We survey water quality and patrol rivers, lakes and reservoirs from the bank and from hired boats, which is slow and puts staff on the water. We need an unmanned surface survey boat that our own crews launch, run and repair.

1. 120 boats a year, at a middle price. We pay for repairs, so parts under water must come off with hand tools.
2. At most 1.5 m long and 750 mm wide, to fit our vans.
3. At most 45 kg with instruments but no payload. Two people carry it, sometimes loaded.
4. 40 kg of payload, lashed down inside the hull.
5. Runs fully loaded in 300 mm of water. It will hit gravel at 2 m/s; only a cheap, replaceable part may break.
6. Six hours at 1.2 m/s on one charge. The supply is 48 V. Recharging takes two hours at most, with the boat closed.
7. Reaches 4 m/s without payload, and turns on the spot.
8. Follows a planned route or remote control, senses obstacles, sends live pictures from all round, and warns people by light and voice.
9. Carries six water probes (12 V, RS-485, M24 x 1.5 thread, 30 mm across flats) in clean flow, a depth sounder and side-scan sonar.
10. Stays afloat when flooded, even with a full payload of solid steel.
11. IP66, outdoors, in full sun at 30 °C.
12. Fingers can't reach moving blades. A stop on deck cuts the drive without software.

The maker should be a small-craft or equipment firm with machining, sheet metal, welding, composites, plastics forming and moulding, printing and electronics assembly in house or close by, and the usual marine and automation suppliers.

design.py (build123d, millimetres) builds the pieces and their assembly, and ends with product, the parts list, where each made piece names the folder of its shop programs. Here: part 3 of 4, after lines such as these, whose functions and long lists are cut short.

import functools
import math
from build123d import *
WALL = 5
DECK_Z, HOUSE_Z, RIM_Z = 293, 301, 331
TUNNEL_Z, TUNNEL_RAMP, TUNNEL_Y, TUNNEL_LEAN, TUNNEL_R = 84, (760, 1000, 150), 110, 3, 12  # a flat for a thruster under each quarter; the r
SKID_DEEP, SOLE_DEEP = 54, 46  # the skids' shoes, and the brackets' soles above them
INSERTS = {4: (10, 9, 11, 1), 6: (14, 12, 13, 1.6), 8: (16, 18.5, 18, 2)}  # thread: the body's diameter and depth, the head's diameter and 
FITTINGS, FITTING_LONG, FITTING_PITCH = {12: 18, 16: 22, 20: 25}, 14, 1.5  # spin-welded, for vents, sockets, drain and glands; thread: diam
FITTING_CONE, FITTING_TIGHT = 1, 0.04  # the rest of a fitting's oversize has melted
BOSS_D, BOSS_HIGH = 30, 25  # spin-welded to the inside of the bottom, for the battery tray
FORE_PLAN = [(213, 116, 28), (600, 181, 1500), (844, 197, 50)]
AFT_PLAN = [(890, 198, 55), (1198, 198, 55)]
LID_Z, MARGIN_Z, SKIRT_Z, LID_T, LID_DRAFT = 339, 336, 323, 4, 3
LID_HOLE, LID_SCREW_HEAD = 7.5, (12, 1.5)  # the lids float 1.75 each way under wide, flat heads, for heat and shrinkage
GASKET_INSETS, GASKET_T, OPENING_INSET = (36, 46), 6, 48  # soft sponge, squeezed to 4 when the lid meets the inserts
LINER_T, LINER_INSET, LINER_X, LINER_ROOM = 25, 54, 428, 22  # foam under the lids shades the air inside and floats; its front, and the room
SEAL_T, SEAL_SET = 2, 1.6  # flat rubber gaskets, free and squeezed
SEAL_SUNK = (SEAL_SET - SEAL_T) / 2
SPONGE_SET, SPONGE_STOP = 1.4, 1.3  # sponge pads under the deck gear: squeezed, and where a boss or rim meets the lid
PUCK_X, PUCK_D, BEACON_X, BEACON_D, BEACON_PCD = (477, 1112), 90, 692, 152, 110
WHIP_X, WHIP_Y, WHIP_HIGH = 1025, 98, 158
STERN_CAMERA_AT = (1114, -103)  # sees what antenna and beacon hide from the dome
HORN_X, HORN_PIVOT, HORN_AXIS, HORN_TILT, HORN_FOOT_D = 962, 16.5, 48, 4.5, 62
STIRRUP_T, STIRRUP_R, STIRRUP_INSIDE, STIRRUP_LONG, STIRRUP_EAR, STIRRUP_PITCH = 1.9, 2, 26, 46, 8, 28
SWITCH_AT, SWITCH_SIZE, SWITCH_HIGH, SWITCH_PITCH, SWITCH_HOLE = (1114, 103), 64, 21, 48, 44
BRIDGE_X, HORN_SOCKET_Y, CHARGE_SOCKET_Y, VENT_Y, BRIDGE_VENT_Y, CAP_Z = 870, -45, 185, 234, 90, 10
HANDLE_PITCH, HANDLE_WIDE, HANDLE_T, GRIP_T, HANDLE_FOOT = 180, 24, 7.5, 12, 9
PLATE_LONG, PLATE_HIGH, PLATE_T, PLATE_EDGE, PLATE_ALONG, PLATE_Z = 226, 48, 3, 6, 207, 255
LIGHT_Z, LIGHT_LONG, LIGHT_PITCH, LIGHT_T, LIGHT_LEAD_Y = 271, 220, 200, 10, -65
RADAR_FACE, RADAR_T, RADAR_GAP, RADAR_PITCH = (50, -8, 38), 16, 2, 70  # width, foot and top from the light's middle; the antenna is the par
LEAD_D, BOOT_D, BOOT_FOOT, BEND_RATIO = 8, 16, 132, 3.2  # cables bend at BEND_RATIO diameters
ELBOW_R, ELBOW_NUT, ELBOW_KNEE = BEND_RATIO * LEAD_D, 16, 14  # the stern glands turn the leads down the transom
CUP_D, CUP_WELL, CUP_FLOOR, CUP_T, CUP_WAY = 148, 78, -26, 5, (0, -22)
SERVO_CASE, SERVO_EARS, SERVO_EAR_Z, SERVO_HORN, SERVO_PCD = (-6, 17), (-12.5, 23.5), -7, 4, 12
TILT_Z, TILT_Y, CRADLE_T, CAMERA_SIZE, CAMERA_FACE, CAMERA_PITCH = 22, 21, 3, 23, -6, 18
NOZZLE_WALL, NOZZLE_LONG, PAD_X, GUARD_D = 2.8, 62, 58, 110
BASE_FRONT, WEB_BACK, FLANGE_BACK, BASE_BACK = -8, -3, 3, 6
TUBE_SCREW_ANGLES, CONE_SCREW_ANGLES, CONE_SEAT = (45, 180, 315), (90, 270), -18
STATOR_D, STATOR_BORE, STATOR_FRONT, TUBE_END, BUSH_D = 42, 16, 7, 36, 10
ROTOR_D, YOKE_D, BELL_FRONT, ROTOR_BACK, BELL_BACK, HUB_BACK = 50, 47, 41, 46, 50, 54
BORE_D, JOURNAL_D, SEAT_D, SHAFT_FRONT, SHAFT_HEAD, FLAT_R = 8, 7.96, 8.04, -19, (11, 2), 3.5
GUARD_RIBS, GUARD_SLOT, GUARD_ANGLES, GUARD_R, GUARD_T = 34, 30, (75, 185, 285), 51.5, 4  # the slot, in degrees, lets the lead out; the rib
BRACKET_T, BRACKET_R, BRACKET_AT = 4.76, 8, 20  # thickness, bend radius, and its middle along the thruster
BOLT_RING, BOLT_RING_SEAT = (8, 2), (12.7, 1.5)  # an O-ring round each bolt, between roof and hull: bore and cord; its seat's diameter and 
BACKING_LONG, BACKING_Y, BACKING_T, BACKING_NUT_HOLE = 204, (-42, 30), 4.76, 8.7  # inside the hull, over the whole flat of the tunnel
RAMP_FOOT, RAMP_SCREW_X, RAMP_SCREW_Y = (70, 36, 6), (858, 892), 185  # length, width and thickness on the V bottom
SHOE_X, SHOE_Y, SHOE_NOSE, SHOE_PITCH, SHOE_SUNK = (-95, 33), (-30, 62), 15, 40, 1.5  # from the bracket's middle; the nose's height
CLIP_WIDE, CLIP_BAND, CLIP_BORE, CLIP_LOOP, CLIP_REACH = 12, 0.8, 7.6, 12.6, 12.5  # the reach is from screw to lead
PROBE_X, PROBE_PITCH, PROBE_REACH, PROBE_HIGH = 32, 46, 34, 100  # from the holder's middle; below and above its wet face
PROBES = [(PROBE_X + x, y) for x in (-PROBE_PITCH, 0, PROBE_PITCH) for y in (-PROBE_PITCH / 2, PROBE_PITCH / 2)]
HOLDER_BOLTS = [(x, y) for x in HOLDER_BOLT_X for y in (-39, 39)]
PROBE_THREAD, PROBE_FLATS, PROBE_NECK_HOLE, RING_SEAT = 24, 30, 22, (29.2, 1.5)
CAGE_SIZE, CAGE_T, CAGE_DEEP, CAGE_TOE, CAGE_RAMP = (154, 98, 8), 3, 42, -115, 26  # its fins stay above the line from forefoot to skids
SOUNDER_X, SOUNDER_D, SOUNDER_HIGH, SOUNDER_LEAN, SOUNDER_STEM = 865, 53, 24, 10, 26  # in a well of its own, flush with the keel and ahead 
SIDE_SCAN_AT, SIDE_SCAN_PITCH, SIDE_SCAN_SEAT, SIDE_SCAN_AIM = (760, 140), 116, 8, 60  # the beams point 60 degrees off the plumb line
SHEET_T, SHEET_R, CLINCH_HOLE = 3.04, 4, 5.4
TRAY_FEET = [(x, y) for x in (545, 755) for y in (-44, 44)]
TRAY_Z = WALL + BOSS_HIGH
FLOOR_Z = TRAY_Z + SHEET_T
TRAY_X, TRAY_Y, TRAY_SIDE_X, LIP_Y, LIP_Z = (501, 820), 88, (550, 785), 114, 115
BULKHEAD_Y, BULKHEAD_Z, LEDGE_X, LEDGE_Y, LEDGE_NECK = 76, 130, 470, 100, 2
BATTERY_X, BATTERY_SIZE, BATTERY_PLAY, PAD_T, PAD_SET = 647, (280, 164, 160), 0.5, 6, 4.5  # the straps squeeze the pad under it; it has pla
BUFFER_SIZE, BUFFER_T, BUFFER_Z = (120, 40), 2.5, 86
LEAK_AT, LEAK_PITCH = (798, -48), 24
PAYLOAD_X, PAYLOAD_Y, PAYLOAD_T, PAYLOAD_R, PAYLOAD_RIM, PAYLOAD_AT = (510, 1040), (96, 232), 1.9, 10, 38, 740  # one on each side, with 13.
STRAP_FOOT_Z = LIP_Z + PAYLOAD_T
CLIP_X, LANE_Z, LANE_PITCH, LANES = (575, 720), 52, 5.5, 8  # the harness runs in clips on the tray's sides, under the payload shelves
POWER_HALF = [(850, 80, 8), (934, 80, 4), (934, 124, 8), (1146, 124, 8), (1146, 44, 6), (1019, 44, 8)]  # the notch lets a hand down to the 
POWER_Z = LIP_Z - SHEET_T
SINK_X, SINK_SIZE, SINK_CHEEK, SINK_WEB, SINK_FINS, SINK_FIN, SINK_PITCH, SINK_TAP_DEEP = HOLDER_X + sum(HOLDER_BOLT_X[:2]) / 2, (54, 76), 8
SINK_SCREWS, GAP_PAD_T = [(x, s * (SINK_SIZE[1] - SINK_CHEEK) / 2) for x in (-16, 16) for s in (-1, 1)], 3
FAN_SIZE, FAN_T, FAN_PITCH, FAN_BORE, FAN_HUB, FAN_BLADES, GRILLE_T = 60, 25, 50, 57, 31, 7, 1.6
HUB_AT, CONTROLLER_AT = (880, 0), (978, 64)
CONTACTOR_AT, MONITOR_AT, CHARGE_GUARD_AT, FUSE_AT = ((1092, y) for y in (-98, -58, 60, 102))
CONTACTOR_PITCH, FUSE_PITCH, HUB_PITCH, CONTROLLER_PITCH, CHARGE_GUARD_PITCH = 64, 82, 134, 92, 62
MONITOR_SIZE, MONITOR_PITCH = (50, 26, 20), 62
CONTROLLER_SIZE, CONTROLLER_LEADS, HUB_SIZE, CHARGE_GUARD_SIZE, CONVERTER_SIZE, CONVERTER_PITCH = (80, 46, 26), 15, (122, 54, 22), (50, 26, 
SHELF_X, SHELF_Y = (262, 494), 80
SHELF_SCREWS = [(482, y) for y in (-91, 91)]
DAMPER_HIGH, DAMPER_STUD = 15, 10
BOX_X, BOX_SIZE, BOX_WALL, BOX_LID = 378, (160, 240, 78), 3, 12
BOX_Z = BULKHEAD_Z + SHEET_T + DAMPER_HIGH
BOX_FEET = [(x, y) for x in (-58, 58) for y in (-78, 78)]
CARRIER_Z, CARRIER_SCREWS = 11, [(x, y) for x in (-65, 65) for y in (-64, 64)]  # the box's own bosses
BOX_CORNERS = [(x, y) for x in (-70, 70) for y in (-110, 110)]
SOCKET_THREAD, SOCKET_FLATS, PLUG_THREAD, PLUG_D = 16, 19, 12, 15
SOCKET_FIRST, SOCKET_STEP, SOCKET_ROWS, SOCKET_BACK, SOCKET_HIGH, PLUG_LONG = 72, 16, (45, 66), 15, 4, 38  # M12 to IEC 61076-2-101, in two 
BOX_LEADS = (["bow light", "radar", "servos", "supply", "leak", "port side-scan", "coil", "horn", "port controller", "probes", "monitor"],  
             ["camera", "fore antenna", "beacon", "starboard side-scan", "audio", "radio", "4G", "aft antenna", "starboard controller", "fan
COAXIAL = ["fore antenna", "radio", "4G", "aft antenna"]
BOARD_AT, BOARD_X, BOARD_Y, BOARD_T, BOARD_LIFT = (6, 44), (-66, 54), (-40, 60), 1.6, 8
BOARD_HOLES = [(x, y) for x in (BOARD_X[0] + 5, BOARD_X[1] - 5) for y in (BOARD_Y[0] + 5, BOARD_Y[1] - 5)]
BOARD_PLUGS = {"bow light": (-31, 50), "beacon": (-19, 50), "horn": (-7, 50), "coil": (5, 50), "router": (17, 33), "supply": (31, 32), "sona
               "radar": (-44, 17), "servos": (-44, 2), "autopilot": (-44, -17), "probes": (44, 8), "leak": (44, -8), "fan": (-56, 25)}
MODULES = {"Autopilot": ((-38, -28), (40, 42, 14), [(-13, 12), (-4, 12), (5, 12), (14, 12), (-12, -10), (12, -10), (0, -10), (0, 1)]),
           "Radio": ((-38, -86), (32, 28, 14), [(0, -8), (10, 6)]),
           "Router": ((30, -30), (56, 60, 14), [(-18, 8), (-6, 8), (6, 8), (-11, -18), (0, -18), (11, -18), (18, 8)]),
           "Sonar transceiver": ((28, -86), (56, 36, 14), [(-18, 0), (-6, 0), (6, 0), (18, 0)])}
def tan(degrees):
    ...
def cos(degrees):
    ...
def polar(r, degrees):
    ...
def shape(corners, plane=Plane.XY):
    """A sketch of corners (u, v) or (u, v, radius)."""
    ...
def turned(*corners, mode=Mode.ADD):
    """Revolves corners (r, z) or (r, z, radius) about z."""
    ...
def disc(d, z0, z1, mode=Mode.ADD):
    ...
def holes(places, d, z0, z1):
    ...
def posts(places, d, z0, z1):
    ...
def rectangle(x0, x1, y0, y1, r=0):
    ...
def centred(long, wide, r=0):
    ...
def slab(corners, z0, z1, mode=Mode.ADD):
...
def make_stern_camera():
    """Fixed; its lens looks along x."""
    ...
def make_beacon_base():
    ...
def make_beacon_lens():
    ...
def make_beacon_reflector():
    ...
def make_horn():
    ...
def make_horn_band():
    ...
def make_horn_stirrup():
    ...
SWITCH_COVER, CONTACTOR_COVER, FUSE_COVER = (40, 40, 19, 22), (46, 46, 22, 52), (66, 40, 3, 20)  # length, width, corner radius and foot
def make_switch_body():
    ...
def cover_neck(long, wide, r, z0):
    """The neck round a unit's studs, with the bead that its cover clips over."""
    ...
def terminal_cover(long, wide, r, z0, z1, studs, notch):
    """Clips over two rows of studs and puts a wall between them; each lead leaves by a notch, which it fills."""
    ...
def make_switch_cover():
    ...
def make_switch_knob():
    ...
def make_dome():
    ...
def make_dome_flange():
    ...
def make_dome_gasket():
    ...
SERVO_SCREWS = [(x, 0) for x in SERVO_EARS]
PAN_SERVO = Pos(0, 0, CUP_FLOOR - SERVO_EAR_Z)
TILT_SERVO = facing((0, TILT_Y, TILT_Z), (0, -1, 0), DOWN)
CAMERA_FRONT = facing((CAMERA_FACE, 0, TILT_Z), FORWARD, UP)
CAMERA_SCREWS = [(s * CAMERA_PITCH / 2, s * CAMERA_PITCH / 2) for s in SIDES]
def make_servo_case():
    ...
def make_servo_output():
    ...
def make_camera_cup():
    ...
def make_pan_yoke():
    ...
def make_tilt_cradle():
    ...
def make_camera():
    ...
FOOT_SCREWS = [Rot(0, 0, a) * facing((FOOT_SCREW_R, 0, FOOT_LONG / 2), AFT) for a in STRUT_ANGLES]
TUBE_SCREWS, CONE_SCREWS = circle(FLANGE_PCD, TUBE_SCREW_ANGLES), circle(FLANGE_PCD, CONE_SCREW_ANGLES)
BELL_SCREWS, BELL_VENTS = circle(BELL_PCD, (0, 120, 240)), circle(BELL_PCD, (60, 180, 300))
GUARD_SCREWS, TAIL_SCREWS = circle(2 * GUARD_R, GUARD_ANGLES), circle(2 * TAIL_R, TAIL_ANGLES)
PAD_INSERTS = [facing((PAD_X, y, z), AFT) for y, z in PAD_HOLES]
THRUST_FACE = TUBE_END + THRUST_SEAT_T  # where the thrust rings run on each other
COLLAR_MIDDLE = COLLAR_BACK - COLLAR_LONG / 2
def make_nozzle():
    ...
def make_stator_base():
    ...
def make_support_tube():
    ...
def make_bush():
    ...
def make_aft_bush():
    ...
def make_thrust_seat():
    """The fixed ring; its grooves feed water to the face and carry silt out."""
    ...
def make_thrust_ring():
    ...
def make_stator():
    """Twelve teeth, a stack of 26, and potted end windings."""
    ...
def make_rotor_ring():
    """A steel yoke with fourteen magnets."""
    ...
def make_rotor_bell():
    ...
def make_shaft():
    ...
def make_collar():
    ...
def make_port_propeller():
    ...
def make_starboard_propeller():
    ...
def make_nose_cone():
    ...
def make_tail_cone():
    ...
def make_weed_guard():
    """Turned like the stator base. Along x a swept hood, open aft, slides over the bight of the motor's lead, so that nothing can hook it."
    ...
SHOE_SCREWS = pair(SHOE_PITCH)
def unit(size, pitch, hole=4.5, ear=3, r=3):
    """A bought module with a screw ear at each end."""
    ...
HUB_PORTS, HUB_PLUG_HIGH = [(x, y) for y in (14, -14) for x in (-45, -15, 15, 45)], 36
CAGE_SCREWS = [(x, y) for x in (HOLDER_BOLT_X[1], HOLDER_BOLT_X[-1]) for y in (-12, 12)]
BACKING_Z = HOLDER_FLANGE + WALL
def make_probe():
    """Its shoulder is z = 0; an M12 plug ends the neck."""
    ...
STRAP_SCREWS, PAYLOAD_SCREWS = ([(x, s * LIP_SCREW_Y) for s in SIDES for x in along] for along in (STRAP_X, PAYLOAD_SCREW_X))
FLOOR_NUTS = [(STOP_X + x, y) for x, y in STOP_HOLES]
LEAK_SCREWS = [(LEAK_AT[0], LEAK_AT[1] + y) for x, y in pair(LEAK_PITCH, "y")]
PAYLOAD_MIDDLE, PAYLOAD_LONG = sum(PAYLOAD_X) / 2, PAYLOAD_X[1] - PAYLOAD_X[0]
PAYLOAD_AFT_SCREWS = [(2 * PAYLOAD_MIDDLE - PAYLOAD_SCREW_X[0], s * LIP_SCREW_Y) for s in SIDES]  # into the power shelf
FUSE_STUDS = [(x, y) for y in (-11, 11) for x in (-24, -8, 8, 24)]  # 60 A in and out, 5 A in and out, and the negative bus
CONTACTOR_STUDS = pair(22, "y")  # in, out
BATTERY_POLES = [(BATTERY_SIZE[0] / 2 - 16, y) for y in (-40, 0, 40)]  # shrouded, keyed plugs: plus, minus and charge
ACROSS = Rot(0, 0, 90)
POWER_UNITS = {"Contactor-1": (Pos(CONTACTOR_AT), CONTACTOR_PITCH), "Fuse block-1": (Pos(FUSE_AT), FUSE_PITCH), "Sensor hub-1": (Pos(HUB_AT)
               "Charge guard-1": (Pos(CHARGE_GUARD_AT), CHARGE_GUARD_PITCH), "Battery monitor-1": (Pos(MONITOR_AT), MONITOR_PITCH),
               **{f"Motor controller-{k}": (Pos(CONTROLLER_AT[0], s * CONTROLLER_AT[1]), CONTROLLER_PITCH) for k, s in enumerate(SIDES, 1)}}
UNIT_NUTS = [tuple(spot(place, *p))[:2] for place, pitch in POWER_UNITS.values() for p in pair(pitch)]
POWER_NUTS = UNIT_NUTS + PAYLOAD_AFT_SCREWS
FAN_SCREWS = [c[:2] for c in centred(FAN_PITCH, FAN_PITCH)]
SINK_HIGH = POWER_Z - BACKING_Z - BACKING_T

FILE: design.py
def make_fan_frame():
    """It blows toward -z; its corners are closed, for long screws."""
    with BuildPart() as frame:
        slab(centred(FAN_SIZE, FAN_SIZE, 4), 0, FAN_T)
        disc(FAN_BORE, 0, FAN_T, Mode.SUBTRACT)
        disc(FAN_HUB, 0, 3)
        with Locations((0, 0, 1.5)), PolarLocations((FAN_BORE + FAN_HUB) / 4, 3):
            Box((FAN_BORE - FAN_HUB) / 2 + 2, 4, 3)
        holes(FAN_SCREWS, 4.3, 0, FAN_T)
        disc(3.1, 0, 3, Mode.SUBTRACT)
    return frame.part


def make_fan_rotor():
    with BuildPart() as rotor:
        with Locations((0, 0, FAN_T / 2 + 1.5)), PolarLocations((FAN_BORE + FAN_HUB) / 4 - 1, FAN_BLADES):
            Box((FAN_BORE - FAN_HUB) / 2 + 4, 17, 1.2, rotation=(-50, 0, 0))
        disc(FAN_BORE - 2, 0, FAN_T, Mode.INTERSECT)
        turned((0, 0.5), (1.5, 0.5), (1.5, 3.2), (FAN_HUB / 2, 3.2), (FAN_HUB / 2, FAN_T - 0.5, 1.2), (0, FAN_T - 0.5))
    return rotor.part


def make_fan_grille():
    # keeps fingers and leads out of the blades; its wires are drawn square
    with BuildPart() as grille:
        for r in (9, 15, 21, 27):
            turned(*rectangle(r - GRILLE_T / 2, r + GRILLE_T / 2, 0, GRILLE_T))
        with Locations((0, 0, GRILLE_T / 2)), PolarLocations(21, 4, 45):
            Box(24, 2 * GRILLE_T, GRILLE_T)
        posts(FAN_SCREWS, 8, 0, GRILLE_T)
        holes(FAN_SCREWS, 4.5, 0, GRILLE_T)
    return grille.part


def make_contactor():
    with BuildPart() as contactor:
        add(unit((50, 50, 8), CONTACTOR_PITCH, r=20))
        disc(48, 8, 52)
        add(cover_neck(*CONTACTOR_COVER))
        posts(CONTACTOR_STUDS, 13, 52, 64)
    return contactor.part


def make_contactor_cover():
    return terminal_cover(*CONTACTOR_COVER, 72, CONTACTOR_STUDS, 13)


def make_fuse_block():
    with BuildPart() as block:
        add(unit((66, 40, 20), FUSE_PITCH))
        add(cover_neck(*FUSE_COVER))
        posts(FUSE_STUDS, 10, 26, 36)
    return block.part


def make_fuse_cover():
    return terminal_cover(*FUSE_COVER, 44, FUSE_STUDS, 7.5)


def make_charge_guard():
    return unit(CHARGE_GUARD_SIZE, CHARGE_GUARD_PITCH)


def make_battery_monitor():
    return unit(MONITOR_SIZE, MONITOR_PITCH)


def make_converter():
    with BuildPart() as converter:
        add(unit(CONVERTER_SIZE, CONVERTER_PITCH))
        with Locations((0, 0, CONVERTER_SIZE[2])), GridLocations(0, 7, 1, 7):
            Box(CONVERTER_SIZE[0], 3.5, 12, mode=Mode.SUBTRACT)
    return converter.part


def make_leak_sensor():
    with BuildPart() as sensor:
        slab(centred(14, LEAK_PITCH + 12, 3), -12, 0)
        posts(pair(10, "y"), 4, -22, -12)
        holes(pair(LEAK_PITCH, "y"), 4, -9, 0)
    return sensor.part


def make_harness_clip():
    wide = LANES * LANE_PITCH + 5
    with BuildPart() as clip:
        extrude(shape(rectangle(-wide / 2 - 3, wide / 2 + 3, 0, 8.5, 1), Plane.YZ), 8, both=True)
        extrude(shape(rectangle(-wide / 2, wide / 2, 1.2, 6.8), Plane.YZ), 8, both=True, mode=Mode.SUBTRACT)
    return clip.part


BOX = Pos(BOX_X, 0, BOX_Z) * ACROSS
SHELF_HOLES = [*SHELF_SCREWS, *[tuple(spot(BOX, *p))[:2] for p in BOX_FEET]]
CONVERTER_NUTS = [(BOX_X + x, y) for x, y in pair(CONVERTER_PITCH)]
SHELF_HALF = [(SHELF_X[0], SHELF_Y, 6), (LEDGE_X, SHELF_Y, 4), (LEDGE_X, LEDGE_Y, 4), (SHELF_X[1], LEDGE_Y, 4)]
SHELF_OUTLINE = SHELF_HALF + [(x, -y, r) for x, y, r in SHELF_HALF[::-1]]


def make_control_shelf():
    """Screwed to the tray's ledge; its front lies on the foam."""
    with BuildPart() as shelf:
        slab(SHELF_OUTLINE, 0, SHEET_T)
        holes(SHELF_HOLES, 4.5, 0, SHEET_T)
        holes(CONVERTER_NUTS, CLINCH_HOLE, 0, SHEET_T)
    return shelf.part


def make_radar():
    """It looks square through the flat front of the brow; two bosses, at z = 0, hold it off the wall."""
    (wide, foot, top), screws = RADAR_FACE, pair(RADAR_PITCH)
    with BuildPart() as radar:
        slab(rectangle(-wide / 2, wide / 2, -top, -foot, 4), -RADAR_GAP - RADAR_T, -RADAR_GAP)
        slab(centred(RADAR_PITCH + 12, 12, 5), -10, -RADAR_GAP)
        posts(screws, 10, -RADAR_GAP, 0)
        holes(screws, 4, -9, 0)
    return radar.part


def make_damper():
    """Type A: an M4 stud at each end."""
    with BuildPart() as damper:
        disc(15, 0, DAMPER_HIGH)
        disc(4, -DAMPER_STUD, DAMPER_HIGH + DAMPER_STUD)
    return damper.part


BOX_PORTS = {name: facing((s * BOX_SIZE[0] / 2, SOCKET_FIRST - k * SOCKET_STEP, SOCKET_ROWS[k % 2]), (s, 0, 0), (0, 1, 0))
             for s, wall in zip(SIDES, BOX_LEADS) for k, name in enumerate(wall)}
CARRIER_OUTLINE = [(s * x, u * y, 3) for s, u in ((1, 1), (-1, 1), (-1, -1), (1, -1)) for x, y in ((72, 95), (57, 112))[::s * u]]
BOARD_POSTS = [(BOARD_AT[0] + x, BOARD_AT[1] + y) for x, y in BOARD_HOLES]
MODULE_SCREWS = [(x + dx, y) for (x, y), size, sockets in MODULES.values() for dx, dy in pair(size[0] + 8)]


def make_control_box():
    long, wide, high = BOX_SIZE
    with BuildPart() as box:
        slab(centred(long, wide, 8), 0, high)
        slab(centred(long - 2 * BOX_WALL, wide - 2 * BOX_WALL, 5), BOX_WALL, high, Mode.SUBTRACT)
        posts(BOX_CORNERS, 12, BOX_WALL, high)
        holes(BOX_CORNERS, 4, high - 12, high)
        posts(CARRIER_SCREWS, 9, BOX_WALL, CARRIER_Z)
        holes(CARRIER_SCREWS, 4, BOX_WALL + 1, CARRIER_Z)
        holes(BOX_FEET, 4.5, 0, BOX_WALL)
        holes(BOX_PORTS.values(), SOCKET_THREAD + 0.2, -BOX_WALL, 0)
    return box.part


def make_panel_socket():
    """The box's outer face is z = 0; the coaxial ones are drawn alike."""
    with BuildPart() as socket:
        hexagon(SOCKET_FLATS, 0, SOCKET_HIGH)
        disc(SOCKET_THREAD, -SOCKET_BACK, 0)
        disc(PLUG_THREAD, SOCKET_HIGH - 9, SOCKET_HIGH, Mode.SUBTRACT)
    return socket.part


def make_lead_plug():
    with BuildPart() as plug:
        turned((0, -8), (PLUG_THREAD / 2, -8), (PLUG_THREAD / 2, 0), (PLUG_D / 2, 0), (PLUG_D / 2, 12), (6, 12), (6, 28), (4, PLUG_LONG), (0, PLUG_LONG))
    return plug.part


def make_control_box_lid():
    long, wide, high = BOX_SIZE
    with BuildPart() as cover:
        slab(centred(long, wide, 8), 0, BOX_LID)
        fillet(cover.edges().group_by(Axis.Z)[-1], 2)
        slab(centred(long - 2 * BOX_WALL, wide - 2 * BOX_WALL, 5), 0, BOX_LID - BOX_WALL, Mode.SUBTRACT)
        posts(BOX_CORNERS, 12, 0, BOX_LID - BOX_WALL)
        holes(BOX_CORNERS, 4.5, 0, BOX_LID)
        holes(BOX_CORNERS, 8, BOX_LID - 4, BOX_LID)
    return cover.part


def make_carrier_plate():
    with BuildPart() as plate:
        slab(CARRIER_OUTLINE, 0, SHEET_T)
        holes(CARRIER_SCREWS, 4.5, 0, SHEET_T)
        holes(BOARD_POSTS + MODULE_SCREWS, 3, 0, SHEET_T)  # M3
    return plate.part


def make_interface_board():
    with BuildPart() as board:
        slab(rectangle(*BOARD_X, *BOARD_Y), 0, BOARD_T)
        holes(BOARD_HOLES, 3.2, 0, BOARD_T)
    return board.part


def make_module(name):
    at, size, sockets = MODULES[name]
    with BuildPart() as module:
        add(unit(size, size[0] + 8, 3.4))
        for x, y in sockets:  # a cut corner keys each
            slab([(x - 3.5, y - 3.5), (x + 3.5, y - 3.5), (x + 3.5, y + 2), (x + 2, y + 3.5), (x - 3.5, y + 3.5)], size[2] - 2, size[2], Mode.SUBTRACT)
    return module.part


# ---------------------------------------------------------------- standard parts
def make_cap_screw(d, long):
    """ISO 4762."""
    with BuildPart() as screw:
        turned((0, -long), (0.38 * d, -long), (d / 2, 0.12 * d - long), (d / 2, 0), *[({2: 1.9, 3: 2.75, 4: 3.5, 5: 4.25, 6: 5}[d], z) for z in (0, d)], (0, d))
        hexagon({2: 1.5, 3: 2.5, 4: 3, 5: 4, 6: 5}[d], 0.45 * d, d, Mode.SUBTRACT)
    return screw.part


def make_button_screw(d, long):
    """ISO 7380."""
    r, high = {3: 2.85, 4: 3.8, 6: 5.25}[d], 0.55 * d
    with BuildPart() as screw:
        turned((0, -long), (0.38 * d, -long), (d / 2, 0.12 * d - long), (d / 2, 0), (r, 0), (r, 0.15 * high), (0.75 * r, 0.8 * high, 0.4 * d), (0.42 * r, high), (0, high))
        hexagon(0.62 * d, 0.35 * high, high, Mode.SUBTRACT)
    return screw.part


def make_flush_screw(long):
    """ISO 10642, M4."""
    with BuildPart() as screw:
        turned((0, -long), (1.6, -long), (2, 0.4 - long), (2, -2.48), (4.48, 0), (0, 0))
        hexagon(2.5, -1.8, 0, Mode.SUBTRACT)
    return screw.part


def make_lid_screw(long):
    """M4, with a wide, flat head."""
    r, high = LID_SCREW_HEAD[0] / 2, LID_SCREW_HEAD[1]
    with BuildPart() as screw:
        turned((0, -long), (1.6, -long), (2, 0.4 - long), (2, 0), (r, 0), (r, high, 1), (0, high))
        hexagon(2.5, -0.5, high, Mode.SUBTRACT)
    return screw.part


def make_tapping_screw(d, long):
    with BuildPart() as screw:
        turned((0, -long), (0.1 * d, -long), (d / 2, 0.8 * d - long), (d / 2, 0), (0.95 * d, 0), (0.95 * d, 0.48 * d), (0.62 * d, 0.83 * d), (0, 0.83 * d))
        for size in ((d, 0.25 * d), (0.25 * d, d)):
            slab(centred(*size), 0.4 * d, d, Mode.SUBTRACT)
    return screw.part


def make_set_screw():
    """ISO 4026 M4 x 5."""
    with BuildPart() as screw:
        turned((0, -5), (1.55, -5), (2, -4.5), (2, 0), (0, 0))
        hexagon(2, -2, 0, Mode.SUBTRACT)
    return screw.part


def make_nut(d, flats, high, collar=0):
    with BuildPart() as nut:
        hexagon(flats, 0, high)
        if collar:
            disc(0.9 * flats, high, high + collar)
        disc(d, 0, high + collar, Mode.SUBTRACT)
    return nut.part


def make_washer(bore, outside, thick):
    with BuildPart() as washer:
        turned(*rectangle(bore / 2, outside / 2, 0, thick))
    return washer.part


def make_insert():
    with BuildPart() as insert:
        turned(*rectangle(2, 2.5, -8, 0))
    return insert.part


def make_clinch_nut(d, outside, high, hole, shank):
    """The sheet's far face is z = 0."""
    with BuildPart() as nut:
        turned((d / 2, high), (outside / 2, high), (outside / 2, 0), (hole / 2, 0), (hole / 2, -shank), (d / 2, -shank))
    return nut.part


def make_hull_insert(d):
    """Closed at its end; the head's underside is z = 0."""
    deep, head, high = INSERTS[d][1:]
    with BuildPart() as insert:
        add(insert_body(d))
        disc(head, 0, high)
        disc(d, 1.5 - deep, high, Mode.SUBTRACT)
    return insert.part


def make_weld_fitting(d):
    # as it lies after welding, with its flash and driving lugs pared off
    r, long = (FITTINGS[d] + FITTING_TIGHT) / 2, FITTING_LONG
    with BuildPart() as fitting:
        turned((d / 2, 0), (r + FITTING_CONE, 0), (r, -FITTING_CONE), (r, 0.5 - long), (r - 0.5, -long), (d / 2, -long))
    return fitting.part


def make_standoff(d, flats, high, stud):
    with BuildPart() as standoff:
        hexagon(flats, 0, high)
        disc(d, 2, high, Mode.SUBTRACT)
        disc(d, -stud, 0)
    return standoff.part


# ---------------------------------------------------------------- where the copies stand
def lifted(places, z):
    return [p * Pos(0, 0, z) for p in places]


def spread(places, points, z=0):
    """Each of the points on each of the places; a point may be a Location."""
    return [place * (p if isinstance(p, Location) else Pos(p)) * Pos(0, 0, z) for place in places for p in points]


def behind(places, thick):
    """On the far face of a wall, pointing away from it."""
    return [p * Pos(0, 0, -thick) * FLIP for p in places]


BOOTS = [facing(knee - (knee - bend).normalized() * ELBOW_KNEE, (knee - bend).cross(foot - knee), knee - bend) for bend, knee, foot in (motor_lead(k)[3:6] for k in (0, 1))]
SINK, FAN = Pos(SINK_X, 0, POWER_Z - SINK_HIGH), POWER * Pos(SINK_X, 0, 0)
RADAR = LIGHT * Pos(0, 0, -WALL)
PAYLOAD_SHELVES = [Pos(PAYLOAD_MIDDLE, 0, LIP_Z) * Rot(0, 0, 90 - 90 * s) for s in SIDES]
BATTERY = Pos(BATTERY_X, 0, FLOOR_Z + PAD_SET)
BUFFERS = [*[facing((BATTERY_X, s * (TRAY_Y - SHEET_T), BUFFER_Z), (0, -s, 0), AFT) for s in SIDES], facing((TRAY_X[0] + SHEET_T, 0, BUFFER_Z), AFT, (0, 1, 0))]
CONTACTOR, FUSE_BLOCK, HUB, CHARGE_GUARD, MONITOR = (POWER * place for place, pitch in list(POWER_UNITS.values())[:5])
CONVERTER = Pos(BOX_X, 0, BULKHEAD_Z) * FLIP
CARRIER = BOX * Pos(0, 0, CARRIER_Z + SHEET_T)  # its upper face
BOARD = CARRIER * Pos(*BOARD_AT, BOARD_LIFT)
PUCKS = [Pos(x, 0, LID_Z + SPONGE_SET) for x in PUCK_X]
WHIPS = [Pos(WHIP_X, s * WHIP_Y, LID_Z) for s in SIDES]
STERN_CAMERA = Pos(*STERN_CAMERA_AT, LID_Z)
BEACON, STIRRUP, SWITCH = Pos(BEACON_X, 0, LID_Z + SPONGE_SET), Pos(HORN_X, 0, LID_Z + SEAL_SET), Pos(*SWITCH_AT, LID_Z + SPONGE_SET)
ON_PAD = Pos(0, 0, -(SPONGE_SET + SEAL_T) / 2)
HORN = STIRRUP * Pos(0, 0, HORN_PIVOT) * Rot(0, HORN_TILT, 0)
HORN_CHEEKS = [STIRRUP * facing((0, s * (STIRRUP_INSIDE / 2 + STIRRUP_T), HORN_PIVOT), (0, s, 0)) for s in SIDES]
HORN_BOLT, HORN_NUT = lifted(HORN_CHEEKS, 1)
SERVOS = [DOME * PAN_SERVO, DOME * TILT_SERVO]
UNDER_LID = behind(spread([BEACON], BEACON_SCREWS, -SPONGE_SET) + spread([STIRRUP], pair(STIRRUP_PITCH), -SEAL_SET) + spread([SWITCH], SWITCH_STUDS, -SPONGE_SET), LID_T)
ORIGIN = Location()
KEEL = Pos(0, 0, SKID_DEEP)  # the keel's place when the skids stand on the floor
CLIPS = [facing((x, s * TRAY_Y, LANE_Z + LANE_PITCH * (LANES - 1) / 2), (0, s, 0), AFT) for s in SIDES for x in CLIP_X]
FEET = spread([ORIGIN], TRAY_FEET, TRAY_Z)
TRAY_NUTS = spread([ORIGIN], FLOOR_NUTS, FLOOR_Z) + spread([ORIGIN], STRAP_SCREWS + PAYLOAD_SCREWS, LIP_Z) + spread([ORIGIN], SHELF_SCREWS, BULKHEAD_Z)
CLINCHED = {"Battery tray-1": TRAY_NUTS, "Power shelf-1": spread([POWER], POWER_NUTS), "Control shelf-1": spread([CONVERTER], pair(CONVERTER_PITCH))}
DATA_PORTS, COAXIAL_PORTS = ([BOX * place for name, place in BOX_PORTS.items() if (name in COAXIAL) == coaxial] for coaxial in (False, True))

# the copies of each small piece; its way in is along its z
AT = {
    **{f"Hull insert M{d}": places for d, places in HULL_INSERTS.items()},
    **{f"Weld fitting M{d}": places for d, places in HULL_PORTS.items()},
    "Lid screw, nylon patch": lifted(RIM_NUTS, MARGIN_Z - RIM_Z),
    "Handle washer": lifted(HANDLE_NUTS, HANDLE_FOOT),
    "Handle screw, nylon patch": lifted(HANDLE_NUTS, HANDLE_FOOT + 1.6),
    "Light screw, nylon patch": lifted(LIGHT_NUTS, LIGHT_T - 3),
    "Plate screw, nylon patch": lifted(PLATE_NUTS, INSERTS[4][3] + PLATE_T),
    "Radar screw, thread lock": RADAR_SCREWS,
    "Side-scan screw, nylon patch": lifted(SIDE_SCAN_NUTS, SIDE_SCAN_SEAT),
    "Elbow gland": STERN_GLANDS,
    "Drain plug": [DRAIN],
    "M12 locknut": behind([*WHIPS, STERN_CAMERA], LID_T),
    "M16 locknut": behind(STEMS, WALL) + behind(PUCKS, SPONGE_SET + LID_T),
    "Deck gear washer": UNDER_LID,
    "Beacon screw, nylon patch": lifted(UNDER_LID[:3], 0.8),
    "Deck gear nut": lifted(UNDER_LID[3:], 0.8),
    "Stirrup screw": spread([STIRRUP], pair(STIRRUP_PITCH), STIRRUP_T + 1),
    "Small bonded seal": spread([STIRRUP], pair(STIRRUP_PITCH), STIRRUP_T) + spread([BOX], BOX_FEET, BOX_WALL),
    "Horn washer": HORN_CHEEKS,
    "Clinch nut": behind(sum(CLINCHED.values(), []), SHEET_T),
    "Dome screw, nylon patch": behind(spread([DOME], DOME_SCREWS), LID_T + CUP_T),
    "Servo screw": spread(SERVOS, SERVO_SCREWS, SERVO_EAR_Z + 1.5),
    "Camera head screw, nylon patch": spread(SERVOS, pair(SERVO_PCD), SERVO_HORN + CRADLE_T) + spread([DOME * CAMERA_FRONT], CAMERA_SCREWS, CRADLE_T),
    "Bush": behind(MOTORS, -BASE_FRONT),
    "Aft bush": lifted(MOTORS, TUBE_END),
    "Thrust seat": lifted(MOTORS, TUBE_END),
    "Thrust ring": lifted(THRUSTERS, THRUST_FACE),
    "Phase plug": spread(CONTROLLERS, PHASE_SOCKETS, CONTROLLER_SIZE[2]),
    "Tube screw, thread lock": behind(spread(MOTORS, TUBE_SCREWS), -BASE_FRONT),
    "Nose cone screw, thread lock": behind(spread(MOTORS, CONE_SCREWS), -CONE_SEAT),
    "Set screw, thread lock": spread(THRUSTERS, [facing((FLAT_R + 5, 0, COLLAR_MIDDLE), AFT)]),
    "Propeller screw, thread lock": spread(THRUSTERS, BELL_SCREWS, HUB_BACK),
    "Strut screw": spread(THRUSTERS, FOOT_SCREWS),
    "Tail cone screw": spread(THRUSTERS, TAIL_SCREWS, NOZZLE_LONG + GUARD_T),
    "Guard screw": behind(spread(THRUSTERS, GUARD_SCREWS), GUARD_T),
    "Nozzle insert": [place for thruster, clip in zip(THRUSTERS, NOZZLE_CLIPS) for place in spread([thruster], PAD_INSERTS) + [clip]],
    "Bracket screw, thread lock": lifted(spread(THRUSTERS, PAD_INSERTS), BRACKET_T),
    "Backing nut": behind(THRUSTER_BOLTS, WALL + BACKING_T),
    "Bolt O-ring": lifted(THRUSTER_BOLTS, BOLT_RING_SEAT[1] - BOLT_RING[1] / 2),
    "Bolt seal": lifted(THRUSTER_BOLTS, BRACKET_T),
    "Thruster bolt, thread lock": lifted(THRUSTER_BOLTS, BRACKET_T + 1),
    "Ramp screw, nylon patch": lifted(RAMP_NUTS, RAMP_FOOT[2]),
    "Shoe screw, thread lock": behind(spread(BRACKETS, SHOE_SCREWS), TUNNEL_Z + SKID_DEEP - SHOE_SUNK),
    "Lead clip": NOZZLE_CLIPS + STERN_CLIPS,
    "Clip screw, nylon patch": lifted(NOZZLE_CLIPS + STERN_CLIPS, 2 * CLIP_BAND),
    "Holder bolt, thread lock": spread([HOLDER], HOLDER_BOLTS, BACKING_Z + BACKING_T),
    "Sink foot screw, thread lock": behind(spread([SINK], SINK_SCREWS), BACKING_T),
    "Sink screw, thread lock": spread([FAN], SINK_SCREWS),
    "Fan screw, thread lock": spread([FAN], FAN_SCREWS, FAN_T + GRILLE_T),
    "Probe O-ring": spread([HOLDER], PROBES, RING_SEAT[1] - 1),
    "Cage screw, nylon patch": behind(spread([HOLDER], CAGE_SCREWS), CAGE_T),
    "Weld boss": lifted(FEET, -BOSS_HIGH),
    "Tray screw, thread lock": lifted(FEET, SHEET_T),
    # 1 to 4 in the tray, 5 to 18 on the power shelf, then the converter's
    "Unit screw, thread lock": [*spread([ORIGIN], FLOOR_NUTS, FLOOR_Z + SHEET_T), *spread([ORIGIN], LEAK_SCREWS, FLOOR_Z), *spread([POWER], UNIT_NUTS, 3), *spread([CONVERTER], pair(CONVERTER_PITCH), 3)],
    "Strap screw, thread lock": spread([ORIGIN], STRAP_SCREWS, STRAP_FOOT_Z + SHEET_T),
    "Payload shelf screw, thread lock": spread([ORIGIN], PAYLOAD_SCREWS + PAYLOAD_AFT_SCREWS, STRAP_FOOT_Z),
    "Panel socket": DATA_PORTS,
    "Coaxial socket": COAXIAL_PORTS,
    "Socket nut": behind(DATA_PORTS + COAXIAL_PORTS, BOX_WALL),
    "Lead plug": lifted(DATA_PORTS, SOCKET_HIGH),
    "Coaxial plug": lifted(COAXIAL_PORTS, SOCKET_HIGH),
    "Shelf screw, thread lock": spread([ORIGIN], SHELF_SCREWS, BULKHEAD_Z + SHEET_T),
    "Damper": spread([BOX], BOX_FEET, -DAMPER_HIGH),
    "Damper nut": behind(spread([BOX], BOX_FEET, -DAMPER_HIGH), SHEET_T) + spread([BOX], BOX_FEET, BOX_WALL + 1),

    "Carrier screw, nylon patch": spread([CARRIER], CARRIER_SCREWS),
    "Board standoff": spread([CARRIER], BOARD_POSTS),
    "Board screw, nylon patch": spread([BOARD], BOARD_HOLES, BOARD_T) + spread([CARRIER], MODULE_SCREWS, 3),
    "Box lid screw": spread([BOX], BOX_CORNERS, BOX_SIZE[2] + BOX_LID - 4),
}
PROBE_KINDS = {"pH probe": "pH and temperature", "Oxygen probe": "dissolved oxygen", "Conductivity probe": "conductivity",
               "Turbidity probe": "turbidity", "Ammonia probe": "ammonia nitrogen", "COD probe": "chemical oxygen demand"}


def each(places, shape):
    return [KEEL * place * shape for place in places]


def copies(name, shape):
    return each(AT[name], shape)


def names(name, first=1, last=None):
    return [f"{name}-{k}" for k in range(first, (last or len(AT[name])) + 1)]


def way(place):
    return [round(v, 5) for v in Plane(place).z_dir]


def put(copy, source, travel=60):
    return {"put": [copy] if isinstance(copy, str) else copy, "from": way(source) if isinstance(source, Location) else source, "travel": travel}


def fit(name, first=1, last=None, travel=40):
    """The steps for small pieces, one for each direction."""
    steps = {}
    for copy, place in zip(names(name, first, last), AT[name][first - 1:]):
        steps.setdefault(tuple(way(place)), []).append(copy)
    return [put(some, source, travel) for source, some in steps.items()]


def through_hatch(name, first, last, hatch=(1040, 0), off=25):
    """The steps for small pieces inside the hull: off their thread, across to a hatch, and up."""
    steps = []
    for copy, place in zip(names(name, first, last), AT[name][first - 1:]):
        free = spot(place, z=off)
        steps.append({"put": [copy], "path": [tuple(free - place.position), (0, 0, 255 - free.Z), (hatch[0] - free.X, hatch[1] - free.Y, 0), (0, 0, 150)]})
    return steps


def clip_steps(k):
    return [put([f"Lead clip-{k}", f"Lead clip liner-{k}"], AT["Lead clip"][k - 1], 30), *fit("Clip screw, nylon patch", k, k, 30)]


def thruster_steps(k, side):
    """Thruster k on the bench."""
    def own(name, each):
        return fit(name, each * (k - 1) + 1, each * k)
    return {"group": f"{side} thruster", "steps": [
        {"put": [f"Support tube-{k}"]}, *own("Bush", 1), *own("Aft bush", 1), put(f"Stator-{k}", AFT), *own("Thrust seat", 1),
        put(f"Stator base-{k}", FORWARD), *own("Tube screw, thread lock", 3),
        {"group": f"{side} rotor", "steps": [{"put": [f"Rotor bell-{k}"]}, put(f"Shaft-{k}", AFT, 90), put([f"Thrust ring-{k}", f"Rotor ring-{k}"], FORWARD, 90)]},
        put(f"@{side} rotor", AFT, 90), put(f"Collar-{k}", FORWARD), *own("Set screw, thread lock", 1),
        put(f"{side.capitalize()} propeller-1", AFT), *own("Propeller screw, thread lock", 3), put(f"Nose cone-{k}", FORWARD), *own("Nose cone screw, thread lock", 2),
        put(f"Nozzle-{k}", AFT, 80), *own("Strut screw", 4), *own("Nozzle insert", 5), *clip_steps(k),
        put(f"Thruster bracket-{k}", (0, SIDES[k - 1], 0), 100), *own("Bracket screw, thread lock", 4),
        put(names("Bolt O-ring", 4 * k - 3, 4 * k), UP)]}


def thread(d, pitch, z0, z1, places=((0, 0),), male=False):
    return [{"male": male, "d": d, "pitch": pitch, "from": [x, y, z0], "to": [x, y, z1]} for x, y in places]


def made(folder, material, finish, **more):
    return {"folder": folder, "material": material, "finish": finish, **more}


def bought(name, material, finish, grams, **more):
    return {"bought": name, "material": material, "finish": finish, "grams": grams, **more}


def standard(name):
    return {"bought": name, "material": "stainless steel 316", "finish": "stainless steel"}


# ---------------------------------------------------------------- cables; inside the hull
BLACK, RED, GREY = "black rubber", "red plastic", "grey plastic"
HARNESS_X, HARNESS_Y = (525, 850), TRAY_Y + 4  # where the leads gather, and where they rise between power shelf and payload shelves
BIGHT_DROP, BIGHT_LONG, BIGHT_WIDE = 32, 140, 48  # the main switch's leads have no plug, so their bights let the aft lid rise 300 or stand on its edge


def waypoint(at, heading, body="boat"):
    return [body, [round(v, 2) for v in Vector(at) + KEEL.position], [round(v, 4) for v in Vector(heading).normalized()]]


def lead(d, finish, *corners, more=()):
    """A cable that runs straight between its corners and bends round each."""
    points = [Vector(c) for c in corners]
    through = [waypoint(points[0], points[1] - points[0])]
    for a, b, c in zip(points, points[1:], points[2:]):
        u, v, r = (b - a).normalized(), (c - b).normalized(), BEND_RATIO * d
        if (turn := u.get_angle(v)) > 0.5:
            middle = [waypoint(b + (v - u).normalized() * r * (1 / cos(turn / 2) - 1), u + v)] if turn > 50 else []
            through += [waypoint(b - u * r * tan(turn / 2), u), *middle, waypoint(b + v * r * tan(turn / 2), v)]
    through += [waypoint(points[-1], points[-1] - points[-2]), *more]
    return {"d": d, "finish": finish, "through": [p for p, q in zip(through, [*through[1:], None]) if not q or math.dist(p[1], q[1]) > 0.5]}


def at_height(point, z):
    return Vector(Vector(point).X, Vector(point).Y, z)


def over(d, finish, start, z, *way):
    """A lead that rises from a terminal to the height z, and goes on along way."""
    return lead(d, finish, start, at_height(start, z), *way)


def arch(d, finish, start, z, end):
    return over(d, finish, start, z, at_height(end, z), end)


def plug(name):
    return spot(BOARD, *BOARD_PLUGS[name], BOARD_T)


def socket(name, k):
    (x, y), size, sockets = MODULES[name]
    return spot(CARRIER, x + sockets[k][0], y + sockets[k][1], size[2] - 2)


def boxed(d, name, z, *way, more=()):
    """A lead that leaves its plug on the control box, turns up or down to the height z, and goes on along way."""
    start, bend = (spot(BOX * BOX_PORTS[name], z=SOCKET_HIGH + PLUG_LONG + out) for out in (0, BEND_RATIO * d))
    return lead(d, GREY, start, bend, at_height(bend, z), *way, more=more)


def pigtail(name, end):
    """From the back of a socket in the box's wall to its place inside."""
    start, bend = (spot(BOX * BOX_PORTS[name], z=-SOCKET_BACK - out) for out in (0, 8))
    return lead(2, GREY, start, bend, at_height(end, start.Z), end)


def harness(side, lane, z=None, leaves=None):
    """The corners along the tray's side in one lane of the clips: as far as x = leaves, or on behind the tray and up to the height z."""
    y, level, x = side * HARNESS_Y, LANE_Z + LANE_PITCH * lane, leaves or HARNESS_X[1] + 6 * (LANES - 1 - lane)
    return [(HARNESS_X[0], y, level), (x, y, level), *[(x, y, z)] * bool(z)]


def aft(d, name, lane, *way, leaves=None):
    """A lead from the control box along the harness; it rises to the height at which way begins."""
    side = SIDES[name in BOX_LEADS[1]]
    return boxed(d, name, 155, *harness(side, lane, None if leaves else Vector(way[0]).Z, leaves), *way)


def under(end, drop=40):
    """The last corners of a lead that hangs from a fitting."""
    return Vector(end) - Vector(0, 0, drop), end


def looped(end, drop, long, aside):
    """The same under a lid, after a bight of slack that lets the lid be lifted and unplugged."""
    low, end = under(end, drop)
    return low + Vector(0, aside), low + Vector(long, aside), low + Vector(long, 0), low, end


def at_controller(k, y, z):
    end, bend = (spot(CONTROLLERS[k], -CONTROLLER_SIZE[0] / 2 - out, y, CONTROLLER_LEADS) for out in (0, 22))
    return at_height(bend, z), bend, end


def phase_core(k, socket):
    """One of the three cores at the end of a motor's lead."""
    end = spot(CONTROLLERS[k], *socket, CONTROLLER_SIZE[2] + PHASE_PLUG_HIGH)
    fork = motor_lead(k)[0] - Vector(0, socket[1] / 4)
    return lead(2.2, BLACK, fork, fork - Vector(0, 0, 6), end + Vector(0, 0, 6), end)


def camera_loop(r, body, *last):
    """A loose turn round the pan servo, which lets the yoke swing both ways; then on to the yoke's or the camera's plug."""
    turn = [waypoint(spot(DOME, *polar(r, a), CUP_FLOOR + 5.5), polar(1, a - 90), "boat" if a > 90 else "camera yoke") for a in (190, 130, 70)]
    return turn + [waypoint(spot(DOME, *at), heading, owner) for at, heading, owner in zip(last[::2], last[1::2], ("camera yoke", body))]


POLES = [spot(BATTERY, *p, BATTERY_SIZE[2] + 10) for p in BATTERY_POLES]
FUSES = [spot(FUSE_BLOCK, *p, 36) for p in FUSE_STUDS]
CONTACTS = [spot(CONTACTOR, *p, 64) for p in CONTACTOR_STUDS]
SWITCH_POLES = [spot(SWITCH, *p, -38) for p in pair(24)]
BIGHT_Z = SWITCH_POLES[1].Z - BIGHT_DROP  # above every lead that stays in the hull
MONITOR_BIGHT = [(SWITCH_POLES[1].X - x, MONITOR_AT[1] + y, BIGHT_Z) for x, y in ((0, BIGHT_WIDE), (BIGHT_LONG, BIGHT_WIDE), (BIGHT_LONG, 0))]
CONVERTER_LEADS = [spot(CONVERTER, x, s * CONVERTER_SIZE[1] / 2, 14) for x, s in ((12, -1), (24, -1), (-24, 1))]  # 48 V plus, minus, and 12 V
GUARD_LEADS = [spot(CHARGE_GUARD, *p, CHARGE_GUARD_SIZE[2]) for p in pair(30)]  # battery, socket
MONITOR_LEADS = [spot(MONITOR, *p, MONITOR_SIZE[2]) for p in ((15, 0), (-15, 0), (0, 7), (0, -7))]  # plus in and out, minus, and data
PORTS = [spot(HUB, *p, HUB_SIZE[2] + HUB_PLUG_HIGH) for p in HUB_PORTS]
LEAK_LEAD = Vector(LEAK_AT[0], LEAK_AT[1] - LEAK_PITCH / 2 - 6, TRAY_Z - 6)
WELL = [spot(DOME, CUP_WAY[0] + x, CUP_WAY[1] + y, CUP_FLOOR - 3) for x, y in ((1, -2), (1, 2))]  # where the camera's leads pass the cup's floor
PAN_PLUGS = [spot(SERVOS[0], x, 0, -22) for x in (12, 0)]


def servo_core(finish, aside):
    """One of the three cores from the pan servo on to the tilt servo: 5 V, ground and bus."""
    start, well = PAN_PLUGS[1] + Vector(aside, 0), WELL[1] + Vector(aside, 0)
    return lead(1.4, finish, *under(start, 12)[::-1], at_height(well, start.Z - 12), well,
                more=camera_loop(26 + aside, "camera yoke", (24 + aside, 25, -8), (0, 0.4, 1), (6, TILT_Y + 16, TILT_Z - 10 + aside), FORWARD))


# where each socket of the control box leads inside it
INSIDE = {**{name: plug(name) for name in BOX_PORTS if name in BOARD_PLUGS},
          "fore antenna": socket("Autopilot", 0), "aft antenna": socket("Autopilot", 1), "port controller": socket("Autopilot", 2), "starboard controller": socket("Autopilot", 3),
          "monitor": socket("Autopilot", 7), "radio": socket("Radio", 0), "camera": socket("Router", 0), "4G": socket("Router", 2), "audio": socket("Router", 5), "stern camera": socket("Router", 6),
          "port side-scan": socket("Sonar transceiver", 2), "starboard side-scan": socket("Sonar transceiver", 3)}

CABLES = [
    # 48 V
    arch(7, RED, POLES[0], 240, FUSES[0]), over(7, BLACK, POLES[1], 228, (POWER_HALF[1][0], HARNESS_Y - 6, 228), at_height(FUSES[4], 228), FUSES[4]),
    arch(7, BLACK, POLES[2], 250, GUARD_LEADS[0]), over(7, BLACK, GUARD_LEADS[1], 259, (BRIDGE_X + 28, 120, 259), (BRIDGE_X, 135, 259), *under(spot(CHARGE_SOCKET, z=-18), 24)),
    over(7, RED, FUSES[1], 200, *looped(SWITCH_POLES[0], BIGHT_DROP, -BIGHT_LONG, BIGHT_WIDE)),  # both have slack for the lid
    over(7, RED, SWITCH_POLES[1], BIGHT_Z, *MONITOR_BIGHT, at_height(MONITOR_LEADS[0], BIGHT_Z), MONITOR_LEADS[0]),
    arch(7, RED, MONITOR_LEADS[1], 232, CONTACTS[0] - Vector(2, 0)), arch(2.5, BLACK, MONITOR_LEADS[2], 176, FUSES[7] + Vector(0, 3)),
    *[over(6, RED, CONTACTS[1] + Vector(3.2 * s, 0), 204 + 8 * k, *at_controller(k, 12, 204 + 8 * k)) for k, s in enumerate(SIDES)],
    *[over(6, BLACK, FUSES[5 + k], 186 + 10 * k, *at_controller(k, -12, 186 + 10 * k)) for k in (0, 1)],
    *[lead(LEAD_D, BLACK, *motor_lead(k)) for k in (0, 1)], *[phase_core(k, p) for k in (0, 1) for p in PHASE_SOCKETS],
    over(3, RED, CONTACTS[0] + Vector(4, 0), 200, *[at_height(stud + Vector(40, 0), 200) for stud in (CONTACTS[0], FUSES[2])], at_height(FUSES[2], 200), FUSES[2]),
    *[over(3, colour, FUSES[stud], z, (PAYLOAD_X[1], HARNESS_Y, z), *harness(1, lane, z)[::-1], (LEDGE_X + 20, HARNESS_Y, LANE_Z + LANE_PITCH * lane), end + Vector(25, 40), end + Vector(0, 40), end)
      for colour, stud, z, lane, end in zip((RED, BLACK), (3, 7), (166, 171), (0, 1), CONVERTER_LEADS)],
    # from the control box to the bow and the fore lid
    boxed(4, "bow light", 262, *[spot(LIGHT_LEAD, z=z) for z in (-50, 0)]),
    boxed(4, "radar", 252, *[spot(RADAR, z=-RADAR_GAP - RADAR_T - z) for z in (45, 0)]),
    boxed(4, "servos", 258, *looped(PAN_PLUGS[0], 40, 70, -55)),
    boxed(5, "supply", CONVERTER_LEADS[2].Z, CONVERTER_LEADS[2]),
    boxed(2.5, "camera", 265, *looped(WELL[0], 45, 70, 45), more=camera_loop(30, "camera", (26, 0, 0), (0, -0.5, 1), (CAMERA_FACE + 14, 0, TILT_Z), FORWARD)),
    boxed(3, "fore antenna", 274, *looped(spot(PUCKS[0], z=-16), 50, 80, 50)),
    boxed(4, "beacon", 281, *looped(spot(BEACON), 60, 80, 60)),
    # along the harness
    aft(3, "leak", 0, (LEAK_LEAD.X, -HARNESS_Y, LEAK_LEAD.Z), LEAK_LEAD, leaves=LEAK_LEAD.X),
    *[aft(4, f"{side} side-scan", 2, *[spot(bar, z=z) for z in (-40, -18)], leaves=CLIP_X[1] + 18) for side, bar in zip(("port", "starboard"), SIDE_SCANS)],
    aft(3, "coil", 1, (PAYLOAD_X[1] - 10, -HARNESS_Y, spot(CONTACTOR, z=30).Z), *[spot(CONTACTOR, -x, 0, 30) for x in (44, 24)]),
    aft(3, "monitor", 6, (PAYLOAD_X[1] - 10, -HARNESS_Y, 162), (1060, -60, 162), at_height(MONITOR_LEADS[3], 162), MONITOR_LEADS[3]),
    aft(3, "fan", 7, (HUB_AT[0] + 36, 80, 156), (HUB_AT[0] + 36, 0, 156), *[spot(FAN, -FAN_SIZE / 2 - x, 0, 4) for x in (16, 0)]),
    aft(4, "horn", 5, *under(spot(HORN_SOCKET, 0, -2.5, -18), 22)), aft(3, "audio", 4, *under(spot(HORN_SOCKET, 0, 2.5, -18), 18)),
    aft(3, "port controller", 3, *at_controller(0, 0, 178)), aft(3, "starboard controller", 3, *at_controller(1, 0, 178)),
    aft(4, "probes", 4, *under(PORTS[0], -64)),
    aft(3, "radio", 6, *looped(spot(WHIPS[1], z=-14), 42, 55, -60)), aft(3, "4G", 7, *looped(spot(WHIPS[0], z=-14), 36, 55, 60)),
    aft(3, "aft antenna", 5, *looped(spot(PUCKS[1], z=-16), 46, 34, 50)),
    aft(2.5, "stern camera", 3.5, *looped(spot(STERN_CAMERA, z=-14), 64, 30, 50)),  # slim enough to lie between two lanes
    # inside the control box
    *[pigtail(name, end) for name, end in INSIDE.items()],
    *[arch(2, colour, start, BOX_Z + z, end) for colour, z, start, end in (
        (GREY, 50, plug("autopilot"), socket("Autopilot", 4)), (GREY, 40, socket("Autopilot", 5), socket("Radio", 1)), (GREY, 53, socket("Autopilot", 6), socket("Router", 4)),
        (RED, 56, plug("router"), socket("Router", 3)), (RED, 59, plug("sonar"), socket("Sonar transceiver", 0)), (GREY, 62, socket("Router", 1), socket("Sonar transceiver", 1)))],
    # pan servo to tilt servo, horn, probes and sounder
    *[servo_core(colour, aside) for colour, aside in ((RED, -1.4), (BLACK, 0), (GREY, 1.4))],
    over(5, BLACK, spot(HORN_SOCKET, z=52), 378, (912, -42, 358), (932, -4, 352), spot(HORN, -11, 0, 0)),
    *[arch(5, BLACK, spot(HOLDER, *p, PROBE_HIGH), z, PORTS[port]) for p, z, port in zip(PROBES, (201, 201, 201, 201, 207, 207), (5, 6, 4, 7, 1, 2))],
    over(5, BLACK, spot(SOUNDER, z=-SOUNDER_STEM), 80, *[(TRAY_X[1] + 10, PORTS[3].Y, z) for z in (80, 201)], at_height(PORTS[3], 201), PORTS[3]),
]

if __name__ == "__main__":
    probe, plate, guard = make_probe(), make_side_plate(), make_weed_guard()
    pocket_handle, deck_handle, panel_socket, lead_plug = make_pocket_handle(), make_deck_handle(), make_panel_socket(), make_lead_plug()

    assembly = Compound(children=[
        KEEL * make_hull(),  # Hull-1
        KEEL * make_fore_lid(),  # Fore lid-1
        KEEL * make_aft_lid(),  # Aft lid-1
        KEEL * Pos(0, 0, LID_Z - LID_T - GASKET_T) * make_fore_gasket(),  # Fore hatch gasket-1
        KEEL * Pos(0, 0, LID_Z - LID_T - GASKET_T) * make_aft_gasket(),  # Aft hatch gasket-1
        KEEL * Pos(0, 0, LID_Z - LID_T - LINER_T) * make_fore_liner(),  # Fore lid liner-1
        KEEL * Pos(0, 0, LID_Z - LID_T - LINER_T) * make_aft_liner(),  # Aft lid liner-1
        KEEL * make_edge_trim(FORE_PLAN),  # Fore edge trim-1
        KEEL * make_edge_trim(AFT_PLAN),  # Aft edge trim-1
        *copies("Weld fitting M12", make_weld_fitting(12)),  # Weld fitting M12
        *copies("Weld fitting M16", make_weld_fitting(16)),  # Weld fitting M16
        *copies("Weld fitting M20", make_weld_fitting(20)),  # Weld fitting M20
        *copies("Hull insert M4", make_hull_insert(4)),  # Hull insert M4
        *copies("Hull insert M6", make_hull_insert(6)),  # Hull insert M6
        *copies("Hull insert M8", make_hull_insert(8)),  # Hull insert M8
        KEEL * make_buoyancy_foam(),  # Buoyancy foam-1
        *copies("Lid screw, nylon patch", make_lid_screw(12)),  # Lid screw, nylon patch
        *each(POCKET_HANDLES, pocket_handle),  # Pocket handle
        *each(DECK_HANDLES, deck_handle),  # Deck handle
        *copies("Handle washer", make_washer(6.4, 12, 1.6)),  # Handle washer
        *copies("Handle screw, nylon patch", make_button_screw(6, 20)),  # Handle screw, nylon patch
        *each(lifted(PLATES, INSERTS[4][3]), plate),  # Side plate
        *copies("Plate screw, nylon patch", make_button_screw(4, 10)),  # Plate screw, nylon patch
        KEEL * EYE * Pos(0, 0, INSERTS[8][3]) * make_bow_eye(),  # Bow eye-1
        KEEL * LIGHT * make_bow_light(),  # Bow light-1
        KEEL * LIGHT * make_bow_light_lens(),  # Bow light lens-1
        *copies("Light screw, nylon patch", make_button_screw(4, 14)),  # Light screw, nylon patch
        *copies("Elbow gland", make_elbow_gland()),  # Elbow gland
        *each(BOOTS, make_lead_boot()),  # Lead boot
        *each(VENTS, make_vent()),  # Vent
        KEEL * HORN_SOCKET * make_horn_socket(),  # Horn socket-1
        KEEL * CHARGE_SOCKET * make_charge_socket(),  # Charge socket-1
        KEEL * CHARGE_SOCKET * make_charge_cap(),  # Charge socket cap-1
        *copies("Drain plug", make_drain()),  # Drain plug
        *copies("M12 locknut", make_nut(12, 18, 6)),  # M12 locknut
        *copies("M16 locknut", make_nut(16, 24, 8)),  # M16 locknut
        *each(PUCKS, make_puck()),  # Satellite antenna
        *each([puck * ON_PAD for puck in PUCKS], make_antenna_pad()),  # Antenna pad
        KEEL * BEACON * ON_PAD * make_beacon_pad(),  # Beacon pad-1
        KEEL * SWITCH * ON_PAD * make_switch_pad(),  # Switch pad-1
        *each(WHIPS, make_whip_base()),  # Whip base
        *each(WHIPS, make_whip()),  # Whip antenna
        KEEL * STERN_CAMERA * make_stern_camera(),  # Stern camera-1
        KEEL * BEACON * make_beacon_base(),  # Beacon base-1
        KEEL * BEACON * make_beacon_reflector(),  # Beacon reflector-1
        KEEL * BEACON * make_beacon_lens(),  # Beacon lens-1
        KEEL * STIRRUP * make_horn_stirrup(),  # Horn stirrup-1
        KEEL * STIRRUP * Pos(0, 0, SEAL_SUNK - SEAL_SET) * make_horn_pad(),  # Horn pad-1
        *copies("Small bonded seal", make_washer(4.9, 8.6, 1)),  # Small bonded seal
        *copies("Stirrup screw", make_button_screw(4, 16)),  # Stirrup screw
        KEEL * HORN * make_horn(),  # Horn-1
        KEEL * HORN * make_horn_band(),  # Horn band-1
        KEEL * HORN_BOLT * make_cap_screw(5, 40),  # Horn bolt-1
        *copies("Horn washer", make_washer(5.3, 10, 1)),  # Horn washer
        KEEL * HORN_NUT * make_nut(5, 8, 4.7, 1.5),  # Horn nut-1
        KEEL * SWITCH * make_switch_body(),  # Main switch-1
        KEEL * SWITCH * make_switch_knob(),  # Main switch knob-1
        KEEL * SWITCH * FLIP * ACROSS * make_switch_cover(),  # Main switch cover-1
        *copies("Deck gear washer", make_washer(4.3, 9, 0.8)),  # Deck gear washer
        *copies("Beacon screw, nylon patch", make_button_screw(4, 14)),  # Beacon screw, nylon patch
        *copies("Deck gear nut", make_nut(4, 7, 3.2, 1.8)),  # Deck gear nut
        KEEL * DOME * make_dome(),  # Camera dome-1
        KEEL * DOME * Pos(0, 0, SPONGE_SET) * make_dome_flange(),  # Dome flange-1
        KEEL * DOME * Pos(0, 0, SPONGE_SET) * ON_PAD * make_dome_gasket(),  # Dome gasket-1
        *copies("Dome screw, nylon patch", make_button_screw(3, 14)),  # Dome screw, nylon patch
        KEEL * DOME * make_camera_cup(),  # Camera cup-1
        *each(SERVOS, make_servo_case()),  # Camera servo
        *each(SERVOS, make_servo_output()),  # Camera servo output
        *copies("Servo screw", make_tapping_screw(2.2, 6.5)),  # Servo screw
        KEEL * DOME * make_pan_yoke(),  # Pan yoke-1
        KEEL * DOME * make_tilt_cradle(),  # Tilt cradle-1
        KEEL * DOME * CAMERA_FRONT * make_camera(),  # Camera-1
        *copies("Camera head screw, nylon patch", make_cap_screw(2, 6)),  # Camera head screw, nylon patch
        *each(THRUSTERS, make_nozzle()),  # Nozzle
        *each(MOTORS, make_stator_base()),  # Stator base
        *each(MOTORS, make_support_tube()),  # Support tube
        *copies("Bush", make_bush()),  # Bush
        *copies("Aft bush", make_aft_bush()),  # Aft bush
        *copies("Thrust seat", make_thrust_seat()),  # Thrust seat
        *copies("Thrust ring", make_thrust_ring()),  # Thrust ring
        *each(MOTORS, make_stator()),  # Stator
        *each(THRUSTERS, make_rotor_ring()),  # Rotor ring
        *each(THRUSTERS, make_rotor_bell()),  # Rotor bell
        *each(THRUSTERS, make_shaft()),  # Shaft
        *each(lifted(THRUSTERS, COLLAR_MIDDLE), make_collar()),  # Collar
        *copies("Set screw, thread lock", make_set_screw()),  # Set screw, thread lock
        KEEL * THRUSTERS[0] * make_port_propeller(),  # Port propeller-1
        KEEL * THRUSTERS[1] * make_starboard_propeller(),  # Starboard propeller-1
        *copies("Propeller screw, thread lock", make_cap_screw(4, 12)),  # Propeller screw, thread lock
        *each(MOTORS, make_nose_cone()),  # Nose cone
        *each(THRUSTERS, make_tail_cone()),  # Tail cone
        *each(MOTORS, guard),  # Weed guard
        *copies("Tube screw, thread lock", make_cap_screw(3, 10)),  # Tube screw, thread lock
        *copies("Nose cone screw, thread lock", make_cap_screw(3, 20)),  # Nose cone screw, thread lock
        *copies("Strut screw", make_tapping_screw(2.9, 13)),  # Strut screw
        *copies("Tail cone screw", make_tapping_screw(2.9, 13)),  # Tail cone screw
        *copies("Guard screw", make_tapping_screw(2.9, 13)),  # Guard screw
